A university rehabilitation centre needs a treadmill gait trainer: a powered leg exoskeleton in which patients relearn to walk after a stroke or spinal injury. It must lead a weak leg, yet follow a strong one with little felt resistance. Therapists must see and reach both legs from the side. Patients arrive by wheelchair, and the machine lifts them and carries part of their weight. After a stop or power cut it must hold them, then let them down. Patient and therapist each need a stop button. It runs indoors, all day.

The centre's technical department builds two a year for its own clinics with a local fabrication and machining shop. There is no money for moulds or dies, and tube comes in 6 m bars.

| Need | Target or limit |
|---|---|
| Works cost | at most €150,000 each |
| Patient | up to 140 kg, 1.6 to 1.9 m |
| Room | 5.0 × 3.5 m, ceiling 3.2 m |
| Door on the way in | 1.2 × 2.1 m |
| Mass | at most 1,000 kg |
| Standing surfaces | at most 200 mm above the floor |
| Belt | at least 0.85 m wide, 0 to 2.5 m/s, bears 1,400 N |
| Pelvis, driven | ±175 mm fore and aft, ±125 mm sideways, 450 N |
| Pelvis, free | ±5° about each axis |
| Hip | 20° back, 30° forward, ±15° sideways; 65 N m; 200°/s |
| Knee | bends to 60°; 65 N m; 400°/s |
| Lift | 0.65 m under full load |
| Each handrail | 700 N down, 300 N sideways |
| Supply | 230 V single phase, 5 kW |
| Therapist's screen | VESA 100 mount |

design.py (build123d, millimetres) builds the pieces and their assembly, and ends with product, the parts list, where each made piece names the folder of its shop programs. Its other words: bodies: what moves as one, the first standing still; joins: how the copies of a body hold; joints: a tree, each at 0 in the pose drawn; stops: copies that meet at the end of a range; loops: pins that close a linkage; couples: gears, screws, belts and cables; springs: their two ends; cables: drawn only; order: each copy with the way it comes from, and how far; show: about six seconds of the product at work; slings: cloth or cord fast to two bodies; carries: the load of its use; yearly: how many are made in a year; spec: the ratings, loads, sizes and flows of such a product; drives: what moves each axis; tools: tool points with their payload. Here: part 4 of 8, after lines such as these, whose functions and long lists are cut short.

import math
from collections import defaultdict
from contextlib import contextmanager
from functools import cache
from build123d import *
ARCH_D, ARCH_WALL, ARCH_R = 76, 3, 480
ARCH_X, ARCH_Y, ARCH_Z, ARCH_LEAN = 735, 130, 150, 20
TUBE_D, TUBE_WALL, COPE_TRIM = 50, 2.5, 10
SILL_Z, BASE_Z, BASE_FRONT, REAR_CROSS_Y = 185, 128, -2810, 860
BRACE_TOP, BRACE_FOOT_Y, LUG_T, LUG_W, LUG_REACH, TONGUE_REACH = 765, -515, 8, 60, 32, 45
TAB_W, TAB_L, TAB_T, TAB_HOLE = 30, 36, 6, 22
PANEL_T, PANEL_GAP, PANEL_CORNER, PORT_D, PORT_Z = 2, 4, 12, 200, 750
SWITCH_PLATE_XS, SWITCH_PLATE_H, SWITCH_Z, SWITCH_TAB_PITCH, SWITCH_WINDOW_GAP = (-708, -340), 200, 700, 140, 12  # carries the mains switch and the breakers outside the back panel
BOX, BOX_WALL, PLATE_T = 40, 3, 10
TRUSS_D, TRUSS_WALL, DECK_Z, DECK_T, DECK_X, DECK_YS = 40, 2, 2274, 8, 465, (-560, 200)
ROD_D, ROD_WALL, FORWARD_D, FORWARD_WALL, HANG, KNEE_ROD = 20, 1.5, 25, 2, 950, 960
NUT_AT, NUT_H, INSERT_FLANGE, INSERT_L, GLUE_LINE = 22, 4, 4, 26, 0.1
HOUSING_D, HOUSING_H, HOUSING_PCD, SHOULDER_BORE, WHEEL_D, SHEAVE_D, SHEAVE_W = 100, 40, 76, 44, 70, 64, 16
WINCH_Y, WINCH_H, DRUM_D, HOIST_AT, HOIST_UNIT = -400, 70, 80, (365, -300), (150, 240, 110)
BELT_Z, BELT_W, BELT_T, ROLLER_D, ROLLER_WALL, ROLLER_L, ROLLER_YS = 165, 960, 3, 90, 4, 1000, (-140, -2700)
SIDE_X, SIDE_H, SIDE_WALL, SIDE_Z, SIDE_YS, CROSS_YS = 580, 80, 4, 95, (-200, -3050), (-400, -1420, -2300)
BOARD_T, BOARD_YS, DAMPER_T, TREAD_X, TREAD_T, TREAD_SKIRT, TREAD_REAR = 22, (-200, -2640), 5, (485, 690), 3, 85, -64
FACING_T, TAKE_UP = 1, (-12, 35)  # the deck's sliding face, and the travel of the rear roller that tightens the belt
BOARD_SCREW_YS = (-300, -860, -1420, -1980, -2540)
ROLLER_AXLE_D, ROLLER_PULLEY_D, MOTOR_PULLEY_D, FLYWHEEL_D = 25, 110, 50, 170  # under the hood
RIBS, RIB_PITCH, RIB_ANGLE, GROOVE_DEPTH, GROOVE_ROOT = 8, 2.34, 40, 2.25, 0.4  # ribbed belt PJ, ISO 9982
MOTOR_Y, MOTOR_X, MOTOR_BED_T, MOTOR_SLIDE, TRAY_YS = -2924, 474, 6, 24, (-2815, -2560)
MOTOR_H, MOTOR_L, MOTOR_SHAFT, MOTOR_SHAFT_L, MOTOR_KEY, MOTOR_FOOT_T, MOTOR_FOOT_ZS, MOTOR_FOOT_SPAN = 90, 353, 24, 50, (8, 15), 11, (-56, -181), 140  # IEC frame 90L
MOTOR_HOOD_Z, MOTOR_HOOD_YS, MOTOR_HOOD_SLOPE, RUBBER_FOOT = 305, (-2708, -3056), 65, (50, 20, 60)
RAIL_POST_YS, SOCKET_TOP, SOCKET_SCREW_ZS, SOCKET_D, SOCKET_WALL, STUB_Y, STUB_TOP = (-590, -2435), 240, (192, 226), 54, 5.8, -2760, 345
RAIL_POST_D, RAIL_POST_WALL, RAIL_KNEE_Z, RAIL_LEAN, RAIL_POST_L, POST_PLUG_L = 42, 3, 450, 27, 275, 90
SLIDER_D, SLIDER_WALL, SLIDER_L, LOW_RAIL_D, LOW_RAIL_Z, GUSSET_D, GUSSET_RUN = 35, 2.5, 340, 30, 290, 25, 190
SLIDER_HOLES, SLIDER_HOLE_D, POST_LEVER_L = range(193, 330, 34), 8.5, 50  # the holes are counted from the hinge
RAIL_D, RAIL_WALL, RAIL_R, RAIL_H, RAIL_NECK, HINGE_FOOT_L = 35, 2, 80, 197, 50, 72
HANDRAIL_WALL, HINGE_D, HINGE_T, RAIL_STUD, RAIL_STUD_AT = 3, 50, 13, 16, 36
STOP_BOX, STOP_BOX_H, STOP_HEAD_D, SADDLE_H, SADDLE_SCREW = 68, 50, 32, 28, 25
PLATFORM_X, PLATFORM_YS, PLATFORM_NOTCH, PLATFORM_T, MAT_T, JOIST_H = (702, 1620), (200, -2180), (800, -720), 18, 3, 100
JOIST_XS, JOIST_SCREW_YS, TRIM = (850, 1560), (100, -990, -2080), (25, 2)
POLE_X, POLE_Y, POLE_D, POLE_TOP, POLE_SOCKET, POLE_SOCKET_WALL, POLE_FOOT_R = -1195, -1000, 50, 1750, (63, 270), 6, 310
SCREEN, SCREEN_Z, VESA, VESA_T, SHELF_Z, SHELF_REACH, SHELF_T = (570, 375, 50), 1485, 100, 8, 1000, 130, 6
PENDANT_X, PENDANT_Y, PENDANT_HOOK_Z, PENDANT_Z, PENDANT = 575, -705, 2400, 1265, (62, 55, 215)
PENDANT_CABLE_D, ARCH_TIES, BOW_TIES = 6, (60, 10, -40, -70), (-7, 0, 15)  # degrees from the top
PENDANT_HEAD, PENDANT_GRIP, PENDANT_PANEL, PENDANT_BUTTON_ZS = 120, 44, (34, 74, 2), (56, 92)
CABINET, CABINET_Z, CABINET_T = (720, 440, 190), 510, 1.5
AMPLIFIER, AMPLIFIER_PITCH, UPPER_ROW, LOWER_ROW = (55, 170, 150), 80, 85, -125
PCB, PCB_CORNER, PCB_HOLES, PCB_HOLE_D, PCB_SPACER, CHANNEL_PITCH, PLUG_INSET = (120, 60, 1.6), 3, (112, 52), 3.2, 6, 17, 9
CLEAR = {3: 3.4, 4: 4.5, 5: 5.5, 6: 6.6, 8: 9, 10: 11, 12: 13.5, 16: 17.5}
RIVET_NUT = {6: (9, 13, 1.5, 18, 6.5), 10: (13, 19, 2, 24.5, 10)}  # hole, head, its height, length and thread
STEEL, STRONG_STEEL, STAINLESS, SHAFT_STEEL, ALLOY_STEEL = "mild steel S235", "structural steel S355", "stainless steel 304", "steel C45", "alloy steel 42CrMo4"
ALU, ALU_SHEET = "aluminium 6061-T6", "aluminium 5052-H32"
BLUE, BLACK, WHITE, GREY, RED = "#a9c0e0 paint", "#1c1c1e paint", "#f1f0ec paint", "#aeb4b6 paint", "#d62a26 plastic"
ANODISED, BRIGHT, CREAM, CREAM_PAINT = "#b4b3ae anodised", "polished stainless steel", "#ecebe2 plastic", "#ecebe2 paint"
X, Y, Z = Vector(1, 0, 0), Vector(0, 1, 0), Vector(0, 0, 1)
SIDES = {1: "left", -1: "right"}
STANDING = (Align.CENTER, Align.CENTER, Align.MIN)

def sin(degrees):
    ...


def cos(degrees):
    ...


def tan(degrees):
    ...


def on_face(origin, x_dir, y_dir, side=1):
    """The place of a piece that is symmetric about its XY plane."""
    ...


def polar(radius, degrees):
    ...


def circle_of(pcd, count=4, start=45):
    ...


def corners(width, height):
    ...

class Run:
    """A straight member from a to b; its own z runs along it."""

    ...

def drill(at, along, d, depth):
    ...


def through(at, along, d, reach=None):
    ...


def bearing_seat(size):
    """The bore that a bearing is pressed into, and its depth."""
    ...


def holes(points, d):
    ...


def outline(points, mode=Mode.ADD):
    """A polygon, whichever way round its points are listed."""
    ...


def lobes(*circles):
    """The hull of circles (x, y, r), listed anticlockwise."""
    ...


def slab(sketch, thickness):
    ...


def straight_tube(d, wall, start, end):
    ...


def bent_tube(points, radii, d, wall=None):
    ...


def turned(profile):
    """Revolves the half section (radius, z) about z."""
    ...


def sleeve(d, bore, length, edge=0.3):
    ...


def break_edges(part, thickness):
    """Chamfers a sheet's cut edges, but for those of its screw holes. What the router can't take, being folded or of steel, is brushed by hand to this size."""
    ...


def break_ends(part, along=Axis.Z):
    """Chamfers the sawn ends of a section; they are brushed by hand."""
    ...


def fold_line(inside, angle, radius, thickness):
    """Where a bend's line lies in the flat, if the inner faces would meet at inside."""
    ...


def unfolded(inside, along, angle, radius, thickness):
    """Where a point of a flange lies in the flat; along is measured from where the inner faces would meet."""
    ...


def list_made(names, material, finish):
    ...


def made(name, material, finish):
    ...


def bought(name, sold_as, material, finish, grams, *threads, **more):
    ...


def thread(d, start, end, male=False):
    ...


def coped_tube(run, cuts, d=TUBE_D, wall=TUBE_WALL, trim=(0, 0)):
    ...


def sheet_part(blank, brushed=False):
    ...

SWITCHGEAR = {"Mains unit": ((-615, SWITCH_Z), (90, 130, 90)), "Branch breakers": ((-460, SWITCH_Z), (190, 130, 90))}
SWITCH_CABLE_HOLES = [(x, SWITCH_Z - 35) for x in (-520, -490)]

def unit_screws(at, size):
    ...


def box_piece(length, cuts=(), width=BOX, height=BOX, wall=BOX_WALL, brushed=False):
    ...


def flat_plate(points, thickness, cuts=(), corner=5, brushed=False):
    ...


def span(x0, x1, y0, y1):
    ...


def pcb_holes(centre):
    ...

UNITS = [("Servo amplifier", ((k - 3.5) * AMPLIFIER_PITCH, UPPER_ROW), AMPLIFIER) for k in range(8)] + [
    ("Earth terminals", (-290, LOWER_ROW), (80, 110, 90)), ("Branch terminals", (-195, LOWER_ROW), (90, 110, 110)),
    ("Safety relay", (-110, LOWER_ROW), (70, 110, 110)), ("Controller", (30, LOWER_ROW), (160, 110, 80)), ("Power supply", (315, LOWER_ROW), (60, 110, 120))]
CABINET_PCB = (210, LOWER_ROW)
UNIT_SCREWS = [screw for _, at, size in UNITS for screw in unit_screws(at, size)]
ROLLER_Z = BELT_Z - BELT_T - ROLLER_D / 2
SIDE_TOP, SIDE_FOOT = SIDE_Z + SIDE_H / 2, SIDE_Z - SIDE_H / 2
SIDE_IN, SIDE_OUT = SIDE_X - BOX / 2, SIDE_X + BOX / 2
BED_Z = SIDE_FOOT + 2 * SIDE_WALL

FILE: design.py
MOTOR_Z = BED_Z + MOTOR_BED_T + MOTOR_H
HUB_FLANGE, PULLEY_FLANGE, HUB_SPIGOT, AXLE_SLEEVE = 5, 27, 20, (32, 3)
DRIVE_BELT_X = ROLLER_L / 2 + PULLEY_FLANGE / 2
TREADMILL_FOOT_YS, MOTOR_HOOD_SCREW_YS = (-280, -1640, -2980), (-2780, -3010)
MOTOR_FEET = [(MOTOR_X + z, MOTOR_Y + way * MOTOR_FOOT_SPAN / 2) for z in MOTOR_FOOT_ZS for way in (1, -1)]
BED_HOLES, BED_EARTH, INVERTER_AT, INVERTER = ((-450, MOTOR_Y), (-425, MOTOR_Y - 45)), (-410, MOTOR_Y + 45), (-250, MOTOR_Y), (180, 130, 150)
BOARD_ENDS, BOARD_HOLE, DAMPER_HOLE = (BOARD_YS[1] + 2, BOARD_YS[0] - 10), 13, 14


@made("Treadmill rail", STEEL, BLACK)
def make_treadmill_rail():
    """x points up; z runs forward from its rear end."""
    at = lambda y: SIDE_YS[0] - y
    cuts = [((ROLLER_Z - SIDE_Z, -BOX, at(ROLLER_YS[1])), Y, ROLLER_AXLE_D + 0.5, 2 * BOX), ((SIDE_H / 2 - 8, 0, at(ROLLER_YS[1])), X, CLEAR[10], 10)]
    cuts += [((0, 0, at(y)), X, RIVET_NUT[6][0], SIDE_H) for y in BOARD_SCREW_YS] + [((0, 0, at(y)), -X, RIVET_NUT[10][0], SIDE_H) for y in TREADMILL_FOOT_YS]
    cuts += [((0, -BOX, at(y)), Y, 4, 2 * BOX) for y in MOTOR_HOOD_SCREW_YS]
    return box_piece(at(SIDE_YS[1]), cuts, SIDE_H, BOX, SIDE_WALL, brushed=True)


@made("Treadmill cross tube", STEEL, BLACK)
def make_treadmill_cross_tube():  # it lies under the rails and outside the belt's loop
    return box_piece(2 * SIDE_OUT)


@made("Roller tray", STEEL, BLACK)
def make_roller_tray():  # keeps fingers from the front roller and its drive
    return flat_plate(span(-SIDE_X, SIDE_X, *TRAY_YS), PANEL_T, brushed=True)


@made("Roller guard", STEEL, BLACK)
def make_roller_guard():  # closes the tray's rear, 6 below and 8 beside the returning belt
    beside, below = BELT_W / 2 + 8, ROLLER_Z - ROLLER_D / 2 - BELT_T - 6
    half = [(SIDE_IN, SIDE_FOOT - 15), (SIDE_IN, SIDE_TOP), (beside, SIDE_TOP), (beside, below)]
    return flat_plate(half + [(-x, z) for x, z in reversed(half)], PANEL_T, corner=3, brushed=True)


TENSION_Y = TREAD_REAR - 16


@made("Roller bracket", STEEL, BLACK)
def make_roller_bracket():
    with BuildPart() as bracket:
        with BuildSketch() as shape:
            outline([(-130, -52), (TENSION_Y - ROLLER_YS[0], -52), (TENSION_Y - ROLLER_YS[0], 24), (-50, 24), (-58, 10), (-130, 10)])
            SlotCenterPoint((sum(TAKE_UP) / 2, 0), (TAKE_UP[1], 0), ROLLER_AXLE_D + 0.2, mode=Mode.SUBTRACT)
        slab(shape, LUG_T)
    return bracket.part


@made("Tension lug", STEEL, BLACK)
def make_tension_lug():
    return flat_plate(span(-BOX / 2, BOX / 2, -20, 20), LUG_T, [([(0, 0)], CLEAR[10])], 1)


@made("Motor bed", STEEL, BLACK)
def make_motor_bed():
    inverter = [(INVERTER_AT[0] + x, INVERTER_AT[1] + y) for x, y in unit_screws((0, 0), INVERTER)]
    with BuildPart() as bed:
        add(flat_plate(span(-SIDE_IN, SIDE_IN, SIDE_YS[1], MOTOR_Y + 120), MOTOR_BED_T, [(inverter, 5), ([BED_EARTH], 6), (BED_HOLES, 20)], 2))
        with BuildSketch():  # the motor slides in these to tighten its belt
            with Locations(*MOTOR_FEET):
                SlotCenterToCenter(MOTOR_SLIDE, 8.5, rotation=90)
        extrude(amount=MOTOR_BED_T, both=True, mode=Mode.SUBTRACT)
        break_edges(bed.part, MOTOR_BED_T)
    return bed.part


@made("Roller tube", STEEL, "zinc steel")
def make_roller_tube():
    with BuildPart() as tube:
        straight_tube(ROLLER_D, ROLLER_WALL, -ROLLER_L / 2, ROLLER_L / 2)
    return tube.part


def rib_places(middle):
    return [middle + RIB_PITCH * (k - (RIBS - 1) / 2) for k in range(RIBS)]


def rib_grooves(d, middle):
    """The grooves of a pulley about z for the ribbed belt."""
    root, mouth = d / 2 - GROOVE_DEPTH, GROOVE_ROOT / 2 + (GROOVE_DEPTH + 0.2) * tan(RIB_ANGLE / 2)
    with BuildSketch(Plane.XZ) as grooves:
        for z in rib_places(middle):
            outline([(root, z - GROOVE_ROOT / 2), (d / 2 + 0.2, z - mouth), (d / 2 + 0.2, z + mouth), (root, z + GROOVE_ROOT / 2)])
    revolve(grooves.sketch, Axis.Z, mode=Mode.SUBTRACT)


def roller_hub(d, flange):
    seat, width = bearing_seat("6205")
    spigot = ROLLER_D / 2 - ROLLER_WALL - 0.1
    with BuildPart() as end:
        turned([(SHOULDER_BORE / 2, -HUB_SPIGOT), (spigot - 1, -HUB_SPIGOT), (spigot, 1 - HUB_SPIGOT), (spigot, 0), (d / 2, 0), (d / 2, flange - 1), (d / 2 - 1, flange),
                (seat / 2, flange), (seat / 2, flange - width), (SHOULDER_BORE / 2, flange - width)])
    return end.part


@made("Roller hub", STEEL, "zinc steel")
def make_roller_hub():
    return roller_hub(ROLLER_D, HUB_FLANGE)


@made("Roller pulley", STEEL, "zinc steel")
def make_roller_pulley():
    with BuildPart() as pulley:
        add(roller_hub(ROLLER_PULLEY_D, PULLEY_FLANGE))
        rib_grooves(ROLLER_PULLEY_D, DRIVE_BELT_X - ROLLER_L / 2)
    return pulley.part


@made("Roller axle", SHAFT_STEEL, "zinc steel")
def make_roller_axle():
    with BuildPart() as shaft:
        Cylinder(ROLLER_AXLE_D / 2, 2 * SIDE_OUT - 2)
        for side in SIDES:
            through((0, 0, side * SIDE_X), X, 10)
    return shaft.part


AXLE_SLEEVES = {"Rear axle sleeve": SIDE_IN - LUG_T - ROLLER_L / 2 - HUB_FLANGE, "Front axle sleeve": SIDE_IN - ROLLER_L / 2 - HUB_FLANGE, "Pulley sleeve": SIDE_IN - ROLLER_L / 2 - PULLEY_FLANGE}
list_made(AXLE_SLEEVES, STEEL, "zinc steel")


@cache
def make_axle_sleeve(name):
    with BuildPart() as tube:
        straight_tube(*AXLE_SLEEVE, 0, AXLE_SLEEVES[name])
    return tube.part


def belt_loop(circles, thickness, width):
    with BuildPart() as belt:
        with BuildSketch() as shape:
            add(lobes(*((x, y, r + thickness) for x, y, r in circles)))
            add(lobes(*circles), mode=Mode.SUBTRACT)
        slab(shape, width)
    return belt.part


@bought("Running belt", "endless treadmill belt 960 x 5400, 3 mm, with a low-friction fabric back", "rubber", "#26262a rubber", 14000)
def make_running_belt():
    return belt_loop([(y, 0, ROLLER_D / 2) for y in ROLLER_YS], BELT_T, BELT_W)


@bought("Drive belt", "ribbed belt 8 PJ 711", "rubber", "black rubber", 60)
def make_drive_belt():  # only its back is drawn
    return belt_loop([(ROLLER_YS[1], ROLLER_Z, ROLLER_PULLEY_D / 2), (MOTOR_Y, MOTOR_Z, MOTOR_PULLEY_D / 2)], BELT_T, RIBS * RIB_PITCH)


BOARD_SCREWS = [(side * SIDE_X, y) for y in BOARD_SCREW_YS for side in SIDES]


@made("Running deck", "plywood", "#2b2622 paint")
def make_running_deck():
    return flat_plate(span(-SIDE_OUT, SIDE_OUT, *BOARD_ENDS), BOARD_T - FACING_T, [(BOARD_SCREWS, BOARD_HOLE)], 3)


@made("Deck facing", "phenolic laminate", "#2b2622 plastic")
def make_deck_facing():  # waxed, for the belt to slide on
    return flat_plate(span(-SIDE_OUT, SIDE_OUT, *BOARD_ENDS), FACING_T, [(BOARD_SCREWS, BOARD_HOLE)], 3)


@made("Deck damper", "rubber NR", "black rubber")
def make_deck_damper():
    return flat_plate(span(-BOX / 2, BOX / 2, *BOARD_ENDS), DAMPER_T, [([(0, y) for y in BOARD_SCREW_YS], DAMPER_HOLE)], 3)


TREAD_MID = (TREAD_REAR + BOARD_YS[1]) / 2


def tread_blank(side):
    inside, half = TREAD_X[1] - TREAD_T, (TREAD_REAR - BOARD_YS[1]) / 2
    line = fold_line(inside, 90, 4, TREAD_T)
    with BuildSketch() as blank:
        outline([(side * x, y) for x, y in span(TREAD_X[0], unfolded(inside, TREAD_SKIRT, 90, 4, TREAD_T), -half, half)])
        fillet(blank.vertices(), 5)
        holes([(side * SIDE_X, y - TREAD_MID) for y in BOARD_SCREW_YS], CLEAR[6])
    return blank.sketch, TREAD_T, [((side * line, side * half), (side * line, -side * half), -90, 4)]


@made("Left tread", ALU_SHEET, "#4a474b paint")
def make_left_tread():
    return sheet_part(tread_blank(1), brushed=True)


@made("Right tread", ALU_SHEET, "#4a474b paint")
def make_right_tread():
    return sheet_part(tread_blank(-1), brushed=True)


def motor_hood_blank():
    t = r = PANEL_T
    (rear, front), relief = MOTOR_HOOD_YS, 2
    x_line, y_rear, y_front = fold_line(SIDE_OUT, 90, r, t), fold_line(rear, MOTOR_HOOD_SLOPE, r, t), -fold_line(-front, 90, r, t)
    x0, y0, y1 = SIDE_OUT - r - relief, front + r + relief, rear - r - relief
    drop, slope = MOTOR_HOOD_Z - SIDE_FOOT - 10, (MOTOR_HOOD_Z - BELT_Z - 6) / sin(MOTOR_HOOD_SLOPE)
    down = lambda depth: unfolded(SIDE_OUT, depth, 90, r, t)
    with BuildSketch() as blank:
        outline(span(-x0, x0, -unfolded(-front, drop, 90, r, t), unfolded(rear, slope, MOTOR_HOOD_SLOPE, r, t)))
        toe = rear + slope * cos(MOTOR_HOOD_SLOPE) - 3
        for side in SIDES:
            outline([(side * x, y) for x, y in ((x0 - 1, y0), (down(drop), y0), (down(drop), toe), (down(slope * sin(MOTOR_HOOD_SLOPE)), toe), (down(8), y1), (x0 - 1, y1))])
            holes([(side * down(MOTOR_HOOD_Z - SIDE_Z), y) for y in MOTOR_HOOD_SCREW_YS], CLEAR[4])
        with Locations((0, -unfolded(-front, 110, 90, r, t))):  # vents
            with GridLocations(30, 0, 12, 1):
                SlotOverall(110, 7, rotation=90, mode=Mode.SUBTRACT)
    return blank.sketch, t, [((x_line, y1), (x_line, y0), -90, r), ((-x_line, y0), (-x_line, y1), -90, r), ((x0, y_front), (-x0, y_front), -90, r), ((-x0, y_rear), (x0, y_rear), -MOTOR_HOOD_SLOPE, r)]


@made("Motor hood", ALU_SHEET, "#2e2e31 paint")
def make_motor_hood():
    return sheet_part(motor_hood_blank(), brushed=True)


BELT_MOTOR = "permanent-magnet motor 2.2 kW 230 V, 14 N m from standstill to 1500 rpm, with encoder and forced fan, IEC frame 90L on feet"
MOTOR_BOX, MOTOR_BOX_AT, MOTOR_COWL = 98, -85, 140


@bought("Belt motor", BELT_MOTOR, "aluminium", "#27569c paint", 16500)
def make_belt_motor():
    """Its shaft comes out along z; y points up."""
    middle = sum(MOTOR_FOOT_ZS) / 2
    with BuildPart() as motor:
        turned([(0, -MOTOR_L), (78, -MOTOR_L), (87, 9 - MOTOR_L), (87, MOTOR_COWL - MOTOR_L), (76, MOTOR_COWL - MOTOR_L), (76, -12), (35, -2), (0, -2)])
        with BuildSketch(Plane.XY.offset(-24)):
            with PolarLocations(80, 16):
                Rectangle(12, 3)
        extrude(amount=MOTOR_COWL + 24 - MOTOR_L)
        for x, width, height in ((64.5, 39, MOTOR_FOOT_T), (52, 14, 47)):  # feet, and their webs
            with Locations((-x, -MOTOR_H, middle), (x, -MOTOR_H, middle)):
                Box(width, height, 155, align=(Align.CENTER, Align.MIN, Align.CENTER))
        with Locations((0, 102, MOTOR_BOX_AT)):
            Box(MOTOR_BOX, 64, MOTOR_BOX)  # terminal box
        drill((0, 0, 0), -Z, MOTOR_SHAFT + 4.1, 60)
        for x, y in MOTOR_FEET:
            drill((y - MOTOR_Y, -MOTOR_H, x - MOTOR_X), Y, 10, MOTOR_FOOT_T)
    return motor.part


@bought("Belt motor shaft", BELT_MOTOR, "steel", "steel", 500, thread(8, (0, 0, MOTOR_SHAFT_L), (0, 0, MOTOR_SHAFT_L - 19)))
def make_belt_motor_shaft():
    r = MOTOR_SHAFT / 2
    with BuildPart() as shaft:
        turned([(0, -60), (r + 2, -60), (r + 2, 0), (r, 0), (r, MOTOR_SHAFT_L - 1), (r - 1, MOTOR_SHAFT_L), (0, MOTOR_SHAFT_L)])
        with Locations((0, 0, MOTOR_SHAFT_L / 2)):
            Box(MOTOR_KEY[1], MOTOR_KEY[0], MOTOR_SHAFT_L - 10, align=(Align.MIN, Align.CENTER, Align.CENTER))  # key DIN 6885
        drill((0, 0, MOTOR_SHAFT_L), -Z, 8, 19)
    return shaft.part


@bought("Motor bolt", "cup square bolt DIN 603 M8 x 30", "zinc steel", "zinc steel", 18, thread(8, (0, 0, -8), (0, 0, -30), True))
def make_motor_bolt():
    with BuildPart() as bolt:
        turned([(0, -30), (3.4, -30), (4, -29.4), (4, 0), (10, 0), (10, 1), (6, 3.5), (0, 4.5)])
        Box(8, 8, 5, align=(Align.CENTER, Align.CENTER, Align.MAX))
    return bolt.part


FLYWHEEL_T, FLYWHEEL_L, KEYWAY_TO = 20, MOTOR_SHAFT_L + 1, MOTOR_KEY[1] + 0.3


@made("Flywheel", STEEL, "blackened steel")
def make_flywheel():  # with the belt's small pulley
    r, pulley = FLYWHEEL_D / 2, MOTOR_PULLEY_D / 2
    with BuildPart() as wheel:
        turned([(MOTOR_SHAFT / 2, 0), (r - 1, 0), (r, 1), (r, FLYWHEEL_T - 1), (r - 1, FLYWHEEL_T), (pulley, FLYWHEEL_T), (pulley, FLYWHEEL_L - 1), (pulley - 1, FLYWHEEL_L), (MOTOR_SHAFT / 2, FLYWHEEL_L)])
        rib_grooves(MOTOR_PULLEY_D, DRIVE_BELT_X - MOTOR_X)
        Box(KEYWAY_TO, MOTOR_KEY[0], FLYWHEEL_L, align=(Align.MIN, Align.CENTER, Align.MIN), mode=Mode.SUBTRACT)
    return wheel.part


# ---------------------------------------------------------------- handrails

POST_WAY = Vector(-sin(RAIL_LEAN), 0, cos(RAIL_LEAN))
POST_FOOT_Z = BASE_Z + TUBE_D / 2
RAIL_SPAN = RAIL_POST_YS[0] - RAIL_POST_YS[1]
# A post is drawn about its knee, leaning toward -x, with its clamp toward +y.
RAIL_POST_PATH = [(0, 0, POST_FOOT_Z - RAIL_KNEE_Z), (0, 0, 0), tuple(POST_WAY * RAIL_POST_L)], [3 * RAIL_POST_D]
CLAMP_AT, BOSS_D, BOSS_FACE = RAIL_POST_L - 22, 20, SLIDER_D / 2 + 14
LOW_RAIL = Run((ARCH_X, RAIL_POST_YS[0], LOW_RAIL_Z), (ARCH_X, RAIL_POST_YS[1], LOW_RAIL_Z), Z)
GUSSET = Run((0, 0, RAIL_KNEE_Z - 55), (0, -GUSSET_RUN, LOW_RAIL_Z), Z)
RAIL_PATH = [(RAIL_SPAN / 2, RAIL_NECK, 0), (RAIL_SPAN / 2, RAIL_H, 0), (-RAIL_SPAN / 2, RAIL_H, 0), (-RAIL_SPAN / 2, RAIL_NECK, 0)], [RAIL_R, RAIL_R]


@made("Rail post", STRONG_STEEL, BLACK)
def make_rail_post():
    with BuildPart() as post:
        bent_tube(*RAIL_POST_PATH, RAIL_POST_D, RAIL_POST_WALL)
        through(POST_WAY * CLAMP_AT, Y, CLEAR[8], RAIL_POST_D)
        for z in SOCKET_SCREW_ZS:
            drill((0, 0, z - RAIL_KNEE_Z), X, CLEAR[10], RAIL_POST_D)
    return post.part


@made("Post plug", STEEL, BLACK)
def make_post_plug():  # two screws draw it and its post against the socket's wall
    with BuildPart() as plug:
        sleeve(RAIL_POST_D - 2 * RAIL_POST_WALL - 0.2, 0, POST_PLUG_L, 1)
        for z in SOCKET_SCREW_ZS:
            through((0, 0, z - POST_FOOT_Z), X, 10)
    return plug.part


@made("Clamp boss", STEEL, BLACK)
def make_clamp_boss():
    with BuildPart() as boss:
        straight_tube(BOSS_D, (BOSS_D - 8) / 2, 17, BOSS_FACE)
        through((0, 0, 0), X, RAIL_POST_D)
    return boss.part


@made("Low rail", STEEL, BLACK)
def make_low_rail():
    return coped_tube(LOW_RAIL, [(LOW_RAIL.a, Z, RAIL_POST_D), (LOW_RAIL.b, Z, RAIL_POST_D)], LOW_RAIL_D, RAIL_WALL)


@made("Rail gusset", STEEL, BLACK)
def make_rail_gusset():
    return coped_tube(GUSSET, [(GUSSET.a, Z, RAIL_POST_D), (GUSSET.b, Y, LOW_RAIL_D)], GUSSET_D, RAIL_WALL)


@made("Front stub", STEEL, BLACK)
def make_front_stub():
    with BuildPart() as stub:
        straight_tube(RAIL_POST_D, RAIL_POST_WALL, 0, STUB_TOP - POST_FOOT_Z)
        for z in SOCKET_SCREW_ZS:
            drill((0, 0, z - POST_FOOT_Z), X, CLEAR[10], RAIL_POST_D)
    return stub.part


@made("Rail slider", STAINLESS, "steel")
def make_rail_slider():
    with BuildPart() as slider:
        straight_tube(SLIDER_D, SLIDER_WALL, -HINGE_FOOT_L - SLIDER_L, -HINGE_FOOT_L)
        for along in SLIDER_HOLES:  # the post lever's stud passes one of these, and bears on the far wall
            drill((0, 0, -along), X, SLIDER_HOLE_D, SLIDER_D)
    return slider.part


RAIL_HINGE = "toothed hinge, two steel halves 50 across with 60 face teeth of 90 deg, spigot 30 and stud M16 of class 10.9, holds 100 N m when clamped with 5 kN"


@bought("Hinge foot", RAIL_HINGE, "steel", "zinc steel", 850)
def make_hinge_foot():
    """Its pivot runs along x. The teeth of the two halves are drawn as plain faces, which meet on x = 0."""
    spigot, top = SLIDER_D / 2 - SLIDER_WALL - GLUE_LINE, -HINGE_D / 2 - 3
    with BuildPart() as foot:
        turned([(0, -HINGE_FOOT_L - 40), (spigot, -HINGE_FOOT_L - 40), (spigot, -HINGE_FOOT_L), (20, -HINGE_FOOT_L), (20, top), (0, top)])
        with BuildSketch(Plane.YZ):
            add(lobes((0, 0, HINGE_D / 2), (0, top - 17, 12)))
        extrude(amount=HINGE_T)
        drill((0, 0, 0), X, CLEAR[8], HINGE_T)
    return foot.part


@bought("Hinge head", RAIL_HINGE, "steel", "zinc steel", 330, thread(RAIL_STUD, (0, 0, RAIL_STUD_AT), (0, 0, RAIL_NECK + 10), True), thread(8, (0, 0, 0), (-HINGE_T, 0, 0)))
def make_hinge_head():
    foot, end = HINGE_D / 2 + 2, RAIL_NECK + 10
    with BuildPart() as head:
        turned([(0, foot), (17, foot), (17, RAIL_STUD_AT), (RAIL_STUD / 2, RAIL_STUD_AT), (RAIL_STUD / 2, end), (0, end)])
        with BuildSketch(Plane.YZ):
            add(lobes((0, 0, HINGE_D / 2), (0, RAIL_STUD_AT - 18, 16)))
        extrude(amount=-HINGE_T)
        drill((0, 0, 0), -X, 8, HINGE_T)
    return head.part


@made("Rail end", STEEL, "#2b2b2c paint")
def make_rail_end():
    spigot, bore = RAIL_D / 2 - HANDRAIL_WALL - 0.1, RAIL_STUD / 2
    with BuildPart() as end:
        turned([(bore, RAIL_STUD_AT), (13, RAIL_STUD_AT), (RAIL_D / 2, RAIL_NECK - 2), (RAIL_D / 2, RAIL_NECK), (spigot, RAIL_NECK), (spigot, RAIL_NECK + 11), (spigot - 1, RAIL_NECK + 12), (bore, RAIL_NECK + 12)])
    return end.part


@made("Handrail", STRONG_STEEL, "#2b2b2c paint")
def make_handrail():
    with BuildPart() as rail:
        bent_tube(*RAIL_PATH, RAIL_D, HANDRAIL_WALL)
    return rail.part


TIE_T, TIE_W, STOP_CABLE_D, UNDER_RAIL, MOTOR_CABLE_D, SENSOR_CABLE_D, ON_ROD = 1.3, 4.8, 7, RAIL_D / 2 + 6, 9, 4, FORWARD_D / 2 + 3
TRUSS_LANES = [polar(TRUSS_D / 2 + 5, 24 * (lane - 2)) for lane in range(5)]


def cable_tie(circles):
    """Drawn round a tube at the origin and the cables that lie toward +x."""
    with BuildPart() as tie:
        add(belt_loop(circles, TIE_T, TIE_W))
        with Locations((circles[len(circles) // 2][0] + circles[-1][2] + 3.2, 0)):
            Box(5.6, 8, 7.9)  # head
    return tie.part


@bought("Rail tie", "black cable tie, 4.8 wide", "pa66", "black plastic", 1.2)
def make_rail_tie():
    return cable_tie([(0, 0, RAIL_D / 2), (UNDER_RAIL, 0, STOP_CABLE_D / 2 + 0.2)])


@bought("Rod tie", "short black cable tie, 4.8 wide", "pa66", "black plastic", 1)
def make_rod_tie():
    return cable_tie([(0, 0, FORWARD_D / 2), (ON_ROD, 0, SENSOR_CABLE_D / 2 + 0.2)])


@bought("Arch tie", "black cable tie, 4.8 wide and 360 long", "pa66", "black plastic", 2)
def make_arch_tie():
    return cable_tie([(0, 0, ARCH_D / 2), (ARCH_D / 2 + PENDANT_CABLE_D / 2 + 1, 0, PENDANT_CABLE_D / 2 + 0.2)])


@bought("Bow tie", "black cable tie, 4.8 wide and 250 long", "pa66", "black plastic", 1.5)
def make_bow_tie():
    return cable_tie([(0, 0, TUBE_D / 2), (TUBE_D / 2 + PENDANT_CABLE_D / 2 + 1, 0, PENDANT_CABLE_D / 2 + 0.2)])


@bought("Truss tie", "long black cable tie, 4.8 wide", "pa66", "black plastic", 1.5)
def make_truss_tie():
    return cable_tie([(0, 0, TRUSS_D / 2), *((x, y, MOTOR_CABLE_D / 2 + 0.2) for x, y in TRUSS_LANES)])


def clamp_half(d, width, length, height, screw_x):
    """Half of a split clamp round a tube along y; the two halves stand 2 apart."""
    with BuildPart() as half:
        with Locations((0, 0, 1)):
            Box(width, length, height - 1, align=STANDING)
        fillet(half.edges().filter_by(Axis.Z), 5)
        through((0, 0, 0), Y, d)
        for side in SIDES:
            drill((side * screw_x, 0, 0), Z, CLEAR[5], height)
    return half.part


@made("Rail saddle", "PA12", "#26282d plastic")
def make_rail_saddle():
    return clamp_half(RAIL_D, 2 * SADDLE_SCREW + 14, 36, SADDLE_H, SADDLE_SCREW)


STOP_STATION = "emergency stop station 68 x 68, 32 mm head, 2 NC, with gland"
STOP_GLAND = Vector(0, -STOP_BOX / 2 - 20, 13)


@bought("Stop box", STOP_STATION, "abs", "#2a2a2c plastic", 90, *(thread(5, (side * SADDLE_SCREW, 0, 0), (side * SADDLE_SCREW, 0, 12)) for side in SIDES))
def make_stop_box():
    with BuildPart() as box:
        with BuildSketch():
            RectangleRounded(STOP_BOX, STOP_BOX, 6)
        extrude(amount=STOP_BOX_H / 2)
        with Locations(Plane(STOP_GLAND, z_dir=Y)):
            Cylinder(10, 22, align=STANDING)
        for side in SIDES:
            drill((side * SADDLE_SCREW, 0, 0), Z, 5, 13)
    return box.part


@bought("Stop lid", STOP_STATION, "abs", "#f0cf1e plastic", 45)
def make_stop_lid():
    with BuildPart() as lid:
        with BuildSketch(Plane.XY.offset(STOP_BOX_H / 2)):
            RectangleRounded(STOP_BOX, STOP_BOX, 6)
        extrude(amount=STOP_BOX_H / 2)
        fillet(lid.edges().group_by(Axis.Z)[-1], 4)
        drill((0, 0, STOP_BOX_H), -Z, 22, 20)
    return lid.part


@bought("Stop button", STOP_STATION, "pa6", "#e0432a plastic", 25)
def make_stop_button():
    r, top = STOP_HEAD_D / 2, STOP_BOX_H + 36
    with BuildPart() as button:
        turned([(0, STOP_BOX_H - 15), (11, STOP_BOX_H - 15), (11, STOP_BOX_H), (r - 2, STOP_BOX_H), (r - 2, STOP_BOX_H + 12), (r, STOP_BOX_H + 13), (r, top - 3), (r - 3, top), (0, top)])
    return button.part


# ---------------------------------------------------------------- platform, screen stand and pendant

JOIST_TOP = SIDE_FOOT + JOIST_H
PLATFORM_OUTLINE = [(PLATFORM_NOTCH[0], PLATFORM_YS[0]), (PLATFORM_NOTCH[0], PLATFORM_NOTCH[1]), (PLATFORM_X[0], PLATFORM_NOTCH[1]),
                    (PLATFORM_X[0], PLATFORM_YS[1]), (PLATFORM_X[1], PLATFORM_YS[1]), (PLATFORM_X[1], PLATFORM_YS[0])]
PLATFORM_SCREWS = [(x, y) for x in JOIST_XS for y in JOIST_SCREW_YS]
JOIST_FOOT_YS = (20, -2000)


@made("Platform joist", STEEL, BLACK)
def make_platform_joist():
    at = lambda y: PLATFORM_YS[0] - 20 - y
    cuts = [((0, 0, at(y)), X, 4, JOIST_H) for y in JOIST_SCREW_YS] + [((0, 0, at(y)), -X, RIVET_NUT[10][0], JOIST_H) for y in JOIST_FOOT_YS]
    return box_piece(at(PLATFORM_YS[1] + 20), cuts, JOIST_H, BOX, SIDE_WALL, brushed=True)


@made("Platform cross tube", STEEL, BLACK)
def make_platform_cross_tube():
    return box_piece(JOIST_XS[1] - JOIST_XS[0] - BOX)


@made("Platform board", "plywood", "#2b2622 paint")
def make_platform_board():
    return flat_plate(PLATFORM_OUTLINE, PLATFORM_T, [(PLATFORM_SCREWS, CLEAR[4])], 8)


@made("Platform mat", "rubber NR", "#2c2a2c rubber")
def make_platform_mat():
    return flat_plate(PLATFORM_OUTLINE, MAT_T, [(PLATFORM_SCREWS, 10)], 8)


def edge_trim(length):
    with BuildPart() as trim:
        with BuildSketch():
            Rectangle(TRIM[0], TRIM[0], align=Align.MIN)
            with Locations((TRIM[1], TRIM[1])):
                Rectangle(TRIM[0], TRIM[0], align=Align.MIN, mode=Mode.SUBTRACT)
        extrude(amount=length)
        break_ends(trim.part)
    return trim.part


TRIM_LENGTHS = {"Long trim": PLATFORM_NOTCH[1] - PLATFORM_YS[1], "Front trim": PLATFORM_X[1] - PLATFORM_X[0] - TRIM[0]}


@made("Long trim", "aluminium 6063-T6", "aluminium")
def make_long_trim():
    return edge_trim(TRIM_LENGTHS["Long trim"])


@made("Front trim", "aluminium 6063-T6", "aluminium")
def make_front_trim():
    return edge_trim(TRIM_LENGTHS["Front trim"])


@made("Stand foot", STEEL, BLACK)
def make_stand_foot():
    with BuildPart() as foot:
        with BuildSketch() as shape:
            for degrees in (45, 135, 225, 315):
                add(lobes((0, 0, 70), (*polar(POLE_FOOT_R, degrees), 40)))
            holes([(0, 0)], 30)
        slab(shape, 15)
        break_edges(foot.part, 15)
    return foot.part


@made("Stand socket", STEEL, BLACK)
def make_stand_socket():
    with BuildPart() as socket:
        straight_tube(POLE_SOCKET[0], POLE_SOCKET_WALL, 0, POLE_SOCKET[1] - 15)
        drill((0, 0, POLE_SOCKET[1] - 40), X, 6, POLE_SOCKET[0])
    return socket.part


@made("Stand rib", STEEL, BLACK)
def make_stand_rib():
    with BuildPart() as rib:
        with BuildSketch() as shape:
            with BuildLine():
                Polyline((10, 90), (0, 90), (0, 0), (POLE_FOOT_R - 50, 0), (POLE_FOOT_R - 50, 10))
                RadiusArc((POLE_FOOT_R - 50, 10), (10, 90), 500)
            make_face()
        slab(shape, LUG_T)
    return rib.part


@made("Screen pole", STAINLESS, BRIGHT)
def make_screen_pole():
    with BuildPart() as pole:
        straight_tube(POLE_D, TUBE_WALL, 0, POLE_TOP - 15)
    return pole.part


POLE_CLAMP_H, POLE_SCREW = 37, 33


@made("Pole clamp", "PA12", "#26282d plastic")
def make_pole_clamp():
    return clamp_half(POLE_D, 2 * POLE_SCREW + 16, 50, POLE_CLAMP_H, POLE_SCREW)


@made("Screen plate", STEEL, BLACK)
def make_screen_plate():  # VESA 100
    return flat_plate(span(-60, 60, -60, 60), VESA_T, [(corners(VESA, VESA), CLEAR[4]), ([(-POLE_SCREW, 0), (POLE_SCREW, 0)], 5)], 8)


def shelf_blank():
    t = r = SHELF_T
    line = fold_line(25, 90, r, t)
    with BuildSketch() as blank:
        outline(span(-SHELF_REACH - 40, 45, -25, unfolded(25, STOP_BOX + 12, 90, r, t)))
        fillet(blank.vertices(), 6)
        holes([(-POLE_SCREW, -8), (POLE_SCREW, -8)], 5)
        holes([(side * SADDLE_SCREW - SHELF_REACH, unfolded(25, STOP_BOX / 2 + 8, 90, r, t)) for side in SIDES], CLEAR[5])
    return blank.sketch, t, [((-SHELF_REACH - 40, line), (45, line), 90, r)]


@made("Stop shelf", STEEL, BLACK)
def make_stop_shelf():  # the therapist's stop box rests here
    return sheet_part(shelf_blank())


TOUCH_PC = "all-in-one touch PC 23 inch, 230 V 90 W, VESA 100"
DISPLAY = (510, 287)


@bought("Screen", TOUCH_PC, "abs", "#121317 plastic", 7000, *(thread(4, (x, y, 0), (x, y, 10)) for x, y in corners(VESA, VESA)))
def make_screen():
    width, height, depth = SCREEN
    with BuildPart() as screen:
        with BuildSketch():
            RectangleRounded(width, height, 22)
        extrude(amount=depth)
        chamfer(screen.edges().group_by(Axis.Z)[0], 18)
        fillet(screen.edges().group_by(Axis.Z)[-1], 6)
        with Locations((0, 16, depth)):
            Box(DISPLAY[0] + 3, DISPLAY[1] + 3, 6, mode=Mode.SUBTRACT)
        with Locations((0, 32 - height / 2, depth)):
            Box(width - 50, 3, 3, mode=Mode.SUBTRACT)  # loudspeaker seam
        for x, y in corners(VESA, VESA):
            drill((x, y, 0), Z, 4, 11)
    return screen.part


@bought("Screen glass", TOUCH_PC, "glass", "#dfe6f7 plastic", 800)
def make_screen_glass():
    with BuildPart() as glass:
        with Locations((0, 16, SCREEN[2] - 3)):
            Box(*DISPLAY, 2, align=STANDING)
    return glass.part


PENDANT_UNIT = "two-button hoist pendant 24 V on a coiled cable with hanging gland"
COIL_L, COIL_PITCH = 640, 16


@bought("Pendant cable", PENDANT_UNIT, "PVC", "#9aa0ab plastic", 400, thread(8, (0, 0, 0), (0, 0, 16), True))
def make_pendant_cable():  # its coils are rings
    drop = PENDANT_HOOK_Z - TAB_T / 2 - PENDANT_Z
    coils = [point for z in range(24, 24 + COIL_L, COIL_PITCH) for point in ((7, -z), (14, -z - 3), (14, -z - 9), (7, -z - 12))]
    with BuildPart() as cable:
        turned([(0, 16), (4, 16), (4, 0), (9, 0), (9, -14), *coils, (5, -COIL_L - 30), (5, 30 - drop), (10, -drop), (0, -drop)])
    return cable.part


@bought("Pendant", PENDANT_UNIT, "abs", "#f0d61e plastic", 300)
def make_pendant():
    with BuildPart() as pendant:
        width, depth, length = PENDANT
        flank = [(width / 2 - 7, 0), (width / 2, -18), (width / 2, -PENDANT_HEAD), (PENDANT_GRIP / 2, -PENDANT_HEAD - 18), (PENDANT_GRIP / 2, -length)]
        with BuildSketch(Plane.XZ) as front:
            outline(flank + [(-x, z) for x, z in reversed(flank)])
            fillet(front.vertices(), 9)
        slab(front, depth)
        fillet(pendant.edges().filter_by(Plane.XZ), 6)
        with BuildSketch(Plane.XZ.offset(depth / 2)) as panel:
            with Locations((0, -sum(PENDANT_BUTTON_ZS) / 2)):
                RectangleRounded(*PENDANT_PANEL[:2], 8)
        extrude(panel.sketch, amount=-PENDANT_PANEL[2], mode=Mode.SUBTRACT)
    return pendant.part


@bought("Pendant button", PENDANT_UNIT, "abs", "black plastic", 10)
def make_pendant_button():
    with BuildPart() as button:
        sleeve(26, 0, 7, 1.5)
    return button.part

# ---------------------------------------------------------------- cabinet

# Ways for cables, across and from the back wall. Those that leave the machine are gripped by glands.
TOP_GROMMETS = [(at[0], 95) for _, at, _ in UNITS[:8]] + [(335, 95), (335, 135)]
LOW_GROMMETS = {"boards": (0, 60), "cells": (CABINET_PCB[0], 60), "earth": (-290, 130)}
GLANDS = {"drive feed": (-228, 98), "control feed": (-192, 98), "screen": (-195, 60), "left stop": (-92, 98), "right stop": (-128, 98), "stand stop": (-92, 60), "treadmill": (-128, 60), "network": (60, 60), "belt control": (98, 60)}
LID_SCREWS, CABINET_EARTH, LID_EARTH = (-140, 140), (LOWER_ROW, 130), (-335, -20)


def tray_blank(width, height, depth):
    """A tray whose inside is width by height by depth, and where a point of its sides lies in the flat."""
    t = r = CABINET_T
    x_line, y_line, x0, y0 = fold_line(width / 2, 90, r, t), fold_line(height / 2, 90, r, t), width / 2 - r - 1, height / 2 - r - 1
    x_out, y_out = (lambda along: unfolded(width / 2, along, 90, r, t)), (lambda along: unfolded(height / 2, along, 90, r, t))
    with BuildSketch() as cross:
        Rectangle(2 * x_out(depth), 2 * y0)
        Rectangle(2 * x0, 2 * y_out(depth))
    bends = [((x_line, y0), (x_line, -y0), 90, r), ((-x_line, -y0), (-x_line, y0), 90, r), ((-x0, y_line), (x0, y_line), 90, r), ((x0, -y_line), (-x0, -y_line), 90, r)]
    return cross.sketch, bends, x_out, y_out


def cabinet_blank():
    cross, bends, x_out, y_out = tray_blank(*CABINET)
    with BuildSketch() as blank:
        add(cross)
        holes([(-x, y) for x, y in UNIT_SCREWS], CLEAR[5])
        holes([(-x, y) for x, y in pcb_holes(CABINET_PCB)], CLEAR[3])
        holes([(-x, y_out(along)) for x, along in TOP_GROMMETS] + [(-x, -y_out(along)) for x, along in LOW_GROMMETS.values()], 20)
        holes([(-x, -y_out(along)) for x, along in GLANDS.values()], 20.4)
        holes([(x_out(CABINET_EARTH[1]), CABINET_EARTH[0])], CLEAR[6])
        holes([(side * x_out(CABINET[2] - 10), y) for y in LID_SCREWS for side in SIDES], 3.3)
    return blank.sketch, CABINET_T, bends


def cabinet_lid_blank():
    cross, bends, x_out, _ = tray_blank(CABINET[0] + 2 * CABINET_T + 0.4, CABINET[1] + 2 * CABINET_T + 0.4, 22)
    with BuildSketch() as blank:
        add(cross)
        holes([(side * x_out(10 + CABINET_T), y) for y in LID_SCREWS for side in SIDES], CLEAR[4])
        holes([LID_EARTH], CLEAR[6])
        with GridLocations(30, 240, 20, 2):
            SlotOverall(110, 6, rotation=90, mode=Mode.SUBTRACT)
    return blank.sketch, CABINET_T, bends


@made("Cabinet", "steel DC01", GREY)
def make_cabinet():
    return sheet_part(cabinet_blank())


@made("Cabinet lid", "steel DC01", GREY)
def make_cabinet_lid():
    return sheet_part(cabinet_lid_blank(), brushed=True)


@bought("Lid screw", "TAPPING 4.2x9.5", "steel", "zinc steel", 1.5)
def make_lid_screw():
    with BuildPart() as screw:
        turned([(0, -9.5), (2.1, -7), (2.1, 0), (4, 0), (4, 2), (2.8, 3.1), (0, 3.1)])
    return screw.part


def grommet(wall):
    with BuildPart() as ring:
        turned([(7, -2), (10.8, -2), (10.8, 0), (10, 0), (10, wall), (12.5, wall), (12.5, wall + 2), (7, wall + 2)])
    return ring.part


@bought("Grommet", "rubber grommet for a 20 mm hole in 1.5 mm sheet, bore 14", "rubber", "black rubber", 3)
def make_grommet():
    return grommet(CABINET_T)


@bought("Bed grommet", "rubber grommet for a 20 mm hole in 6 mm plate, bore 14", "rubber", "black rubber", 4)
def make_bed_grommet():
    return grommet(MOTOR_BED_T)


GLAND = "nylon gland M20 x 1.5 for cables of 6 to 13, with lock nut"


@bought("Gland", GLAND, "pa6", "grey plastic", 12, thread(20, (0, 0, 0), (0, 0, -9), True))
def make_gland():
    with BuildPart() as gland:
        turned([(6.5, -9), (10, -9), (10, 0), (12, 0), (12, 21), (8, 27), (6.5, 27)])
        for start, height in ((0, 6), (8, 10)):
            with BuildSketch(Plane.XY.offset(start)):
                RegularPolygon(12.5, 6, major_radius=False)
                Circle(10, mode=Mode.SUBTRACT)
            extrude(amount=height)
    return gland.part


@bought("Gland nut", "nylon lock nut M20 x 1.5", "pa6", "grey plastic", 2, thread(20, (0, 0, 0), (0, 0, 6)))
def make_gland_nut():
    with BuildPart() as nut:
        with BuildSketch():
            RegularPolygon(13, 6, major_radius=False)
            Circle(10, mode=Mode.SUBTRACT)
        extrude(amount=6)
    return nut.part


LUG_END, LUG_RING_T = Vector(26, 0, 2.8), 1


@bought("Earth lug", "toothed ring terminal for M6 and 4 mm2 earth wire", "copper", "tin", 2)
def make_earth_lug():
    with BuildPart() as lug_:
        with BuildSketch():
            add(lobes((0, 0, 6), (12, 0, 2)))
            holes([(0, 0)], 6.4)
        extrude(amount=LUG_RING_T)
        with Locations(Plane(LUG_END + Z * 0.1, z_dir=-X)):
            Cylinder(2.8, 15, align=STANDING)
    return lug_.part


MAINS_PLUG_AT = Vector(-400, 1110, 36)


@bought("Mains plug", "industrial plug IEC 60309, 230 V 32 A, 2 poles and earth", "pa6", "#2f5fb0 plastic", 220)
def make_mains_plug():
    r = MAINS_PLUG_AT.Z
    with BuildPart() as plug:
        turned([(0, 0), (14, 0), (19, 28), (30, 45), (r, 60), (r, 110), (28.5, 110), (28.5, 156), (25, 156), (25, 115), (0, 115)])
        with Locations(*((x, y, 115) for x, y in circle_of(25, 3))):
            Cylinder(3, 38, align=STANDING)
    return plug.part


def panel_unit(size):
    """A case that stands on z = 0, with a screw ear above and below and its terminals in front."""
    width, height, depth = size
    with BuildPart() as unit:
        Box(width, height, depth - 10, align=STANDING)
        with Locations((0, 0, depth - 10)):
            Box(0.4 * width, 0.7 * height, 10, align=STANDING)
        with BuildSketch():
            RectangleRounded(24, height + 30, 4)
            holes(unit_screws((0, 0), size), CLEAR[5])
        extrude(amount=3)
    return unit.part


UNIT_SIZES = {name: size for name, _, size in UNITS}


@bought("Servo amplifier", "servo amplifier 230 V 750 W, 4 A rated, 12 A peak, EtherCAT, safe torque off", "aluminium", "#35373c plastic", 1300)
def make_servo_amplifier():
    return panel_unit(AMPLIFIER)


MAINS_UNIT = "mains entry unit 230 V 25 A in an insulated enclosure, IP54, with lockable rotary isolator, breaker, 30 mA residual-current trip, filter and cord gland"
BREAKER_BOX = "enclosure IP54 with hinged clear flap and five two-pole breakers 230 V: 16 A, 13 A, 6 A, 4 A and 2 A"
MAINS_INLET, FLAP = Vector(28, -87, 50), (170, 70)


def switch_case(name):
    """It stands on z = 0, with a screw ear above and below; its cables leave through its back."""
    size = SWITCHGEAR[name][1]
    with BuildPart() as case:
        Box(*size, align=STANDING)
        fillet(case.edges().group_by(Axis.Z)[-1], 4)
        with BuildSketch():
            RectangleRounded(24, size[1] + 30, 4)
            holes(unit_screws((0, 0), size), CLEAR[5])
        extrude(amount=3)
    return case.part


@bought("Mains unit", MAINS_UNIT, "pc", "grey plastic", 1500)
def make_mains_unit():
    with BuildPart() as unit:
        add(switch_case("Mains unit"))
        with Locations(Plane(MAINS_INLET, z_dir=Y)):
            Cylinder(12, 24, align=STANDING)  # gland
    return unit.part


@bought("Mains switch", MAINS_UNIT, "pa6", RED, 40)
def make_mains_switch():
    with BuildPart() as handle:
        with Locations((0, 20, SWITCHGEAR["Mains unit"][1][2])):
            Cylinder(30, 10, align=STANDING)
            Box(14, 56, 32, align=STANDING)
        fillet(handle.edges().group_by(Axis.Z)[-1], 3)
    return handle.part


@bought("Branch breakers", BREAKER_BOX, "pa6", "grey plastic", 1300)
def make_branch_breakers():
    with BuildPart() as unit:
        add(switch_case("Branch breakers"))
        (middle, _), size = SWITCHGEAR["Branch breakers"]
        for x, z in SWITCH_CABLE_HOLES:
            drill((middle - x, z - SWITCH_Z, 0), Z, 24, 10)
        with Locations((0, 0, size[2])):
            with GridLocations(32, 0, 5, 1):
                Box(24, 10, 9, align=STANDING)  # toggles
    return unit.part


@bought("Breaker flap", BREAKER_BOX, "pc", "clear", 50)
def make_breaker_flap():
    with BuildPart() as flap:
        with Locations((0, 0, SWITCHGEAR["Branch breakers"][1][2])):
            Box(*FLAP, 14, align=STANDING)
            Box(FLAP[0] - 4, FLAP[1] - 4, 12, align=STANDING, mode=Mode.SUBTRACT)
    return flap.part


@bought("Earth terminals", "rail of earth terminals, 4 mm2", "pa6", "#9bc21b plastic", 250)
def make_earth_terminals():
    return panel_unit(UNIT_SIZES["Earth terminals"])


@bought("Branch terminals", "rail of terminals for five branches, 230 V 24 A", "pa6", "grey plastic", 300)
def make_branch_terminals():
    return panel_unit(UNIT_SIZES["Branch terminals"])


@bought("Power supply", "medical power supply 230 V to 24 V, 10 A", "aluminium", "aluminium", 900)
def make_power_supply():
    return panel_unit(UNIT_SIZES["Power supply"])


@bought("Safety relay", "two-channel safety relay 24 V with delayed outputs and contactors 230 V 25 A", "pa6", "#f0cf1e plastic", 800)
def make_safety_relay():
    return panel_unit(UNIT_SIZES["Safety relay"])


@bought("Controller", "real-time controller 24 V 30 W with EtherCAT and 24 analogue inputs", "aluminium", "#c8c9cb plastic", 1200)
def make_controller():
    return panel_unit(UNIT_SIZES["Controller"])


@bought("Hoist controller", "hoist controller 230 V 4 A with 48 V 30 A servo drive, brake output, load pin input, 24 V output, EtherCAT, safe torque off, "
        "charger and protected 48 V 5 Ah battery for emergency lowering", "aluminium", "#35373c plastic", 5000)
def make_hoist_controller():
    return panel_unit(HOIST_UNIT)


@bought("Inverter", "servo inverter 230 V 2.2 kW, 10 A, with EtherCAT, encoder input, fan output and safe torque off", "abs", "#35373c plastic", 1800)
def make_inverter():
    return panel_unit(INVERTER)


@made("Bridge board", "FR4", "green plastic")
def make_bridge_board():
    """Six bridge amplifiers for the load cells."""
    with BuildPart() as board:
        with BuildSketch():
            RectangleRounded(PCB[0], PCB[1], PCB_CORNER)
            holes(corners(*PCB_HOLES), PCB_HOLE_D)
        extrude(amount=PCB[2])
    return board.part


@bought("Board spacer", "nylon spacer sleeve 3.2 x 6 x 6", "pa6", "white plastic", 0.2)
def make_board_spacer():
    with BuildPart() as spacer:
        straight_tube(6, 1.4, 0, PCB_SPACER)
    return spacer.part


# ---------------------------------------------------------------- where the pieces go, and in what order

PLACES, BODIES, JOINS, JOINTS, LOOPS, DRIVES, ORDER = defaultdict(list), defaultdict(list), [], [], [], [], []
OPEN_STEPS, COUPLES, STOPS = [ORDER], [], []


def listed(vector):
    return [round(value, 5) for value in Vector(vector)]


def place(piece, plane, body="frame"):
    PLACES[piece].append(plane.location)
    copy = f"{piece}-{len(PLACES[piece])}"
    BODIES[body].append(copy)
    return copy


def fit(copies, way=None, travel=60, **how):
    """A step of the assembly: the copies come from way, or along a list of moves that leads out from their place."""
    if isinstance(way, list):
        how["path"] = [listed(move) for move in way]
    elif way is not None:
        how |= {"from": listed(Vector(way).normalized()), "travel": travel}
    OPEN_STEPS[-1].append({"put": list(copies), **how})


def put(piece, plane, way=None, travel=60, body="frame", **joins):
    copy = place(piece, plane, body)
    fit([copy], way, travel)
    JOINS.extend([copy, other, how] for how, others in joins.items() for other in others)
    return copy


def put_unit(parts, way=None, travel=60):
    """The parts of one bought unit, each as (piece, plane, body)."""
    copies = [place(*part) for part in parts]
    fit(copies, way, travel)
    return copies


@contextmanager
def group(name, way=None, travel=60, **how):
    steps = []
    OPEN_STEPS.append(steps)
    yield
    OPEN_STEPS.pop()
    ORDER.append({"group": name, "steps": steps})
    fit([f"@{name}"], way, travel, **how)


def mirror_face(plane, side):
    return on_face(plane.origin, plane.x_dir, plane.y_dir, side)
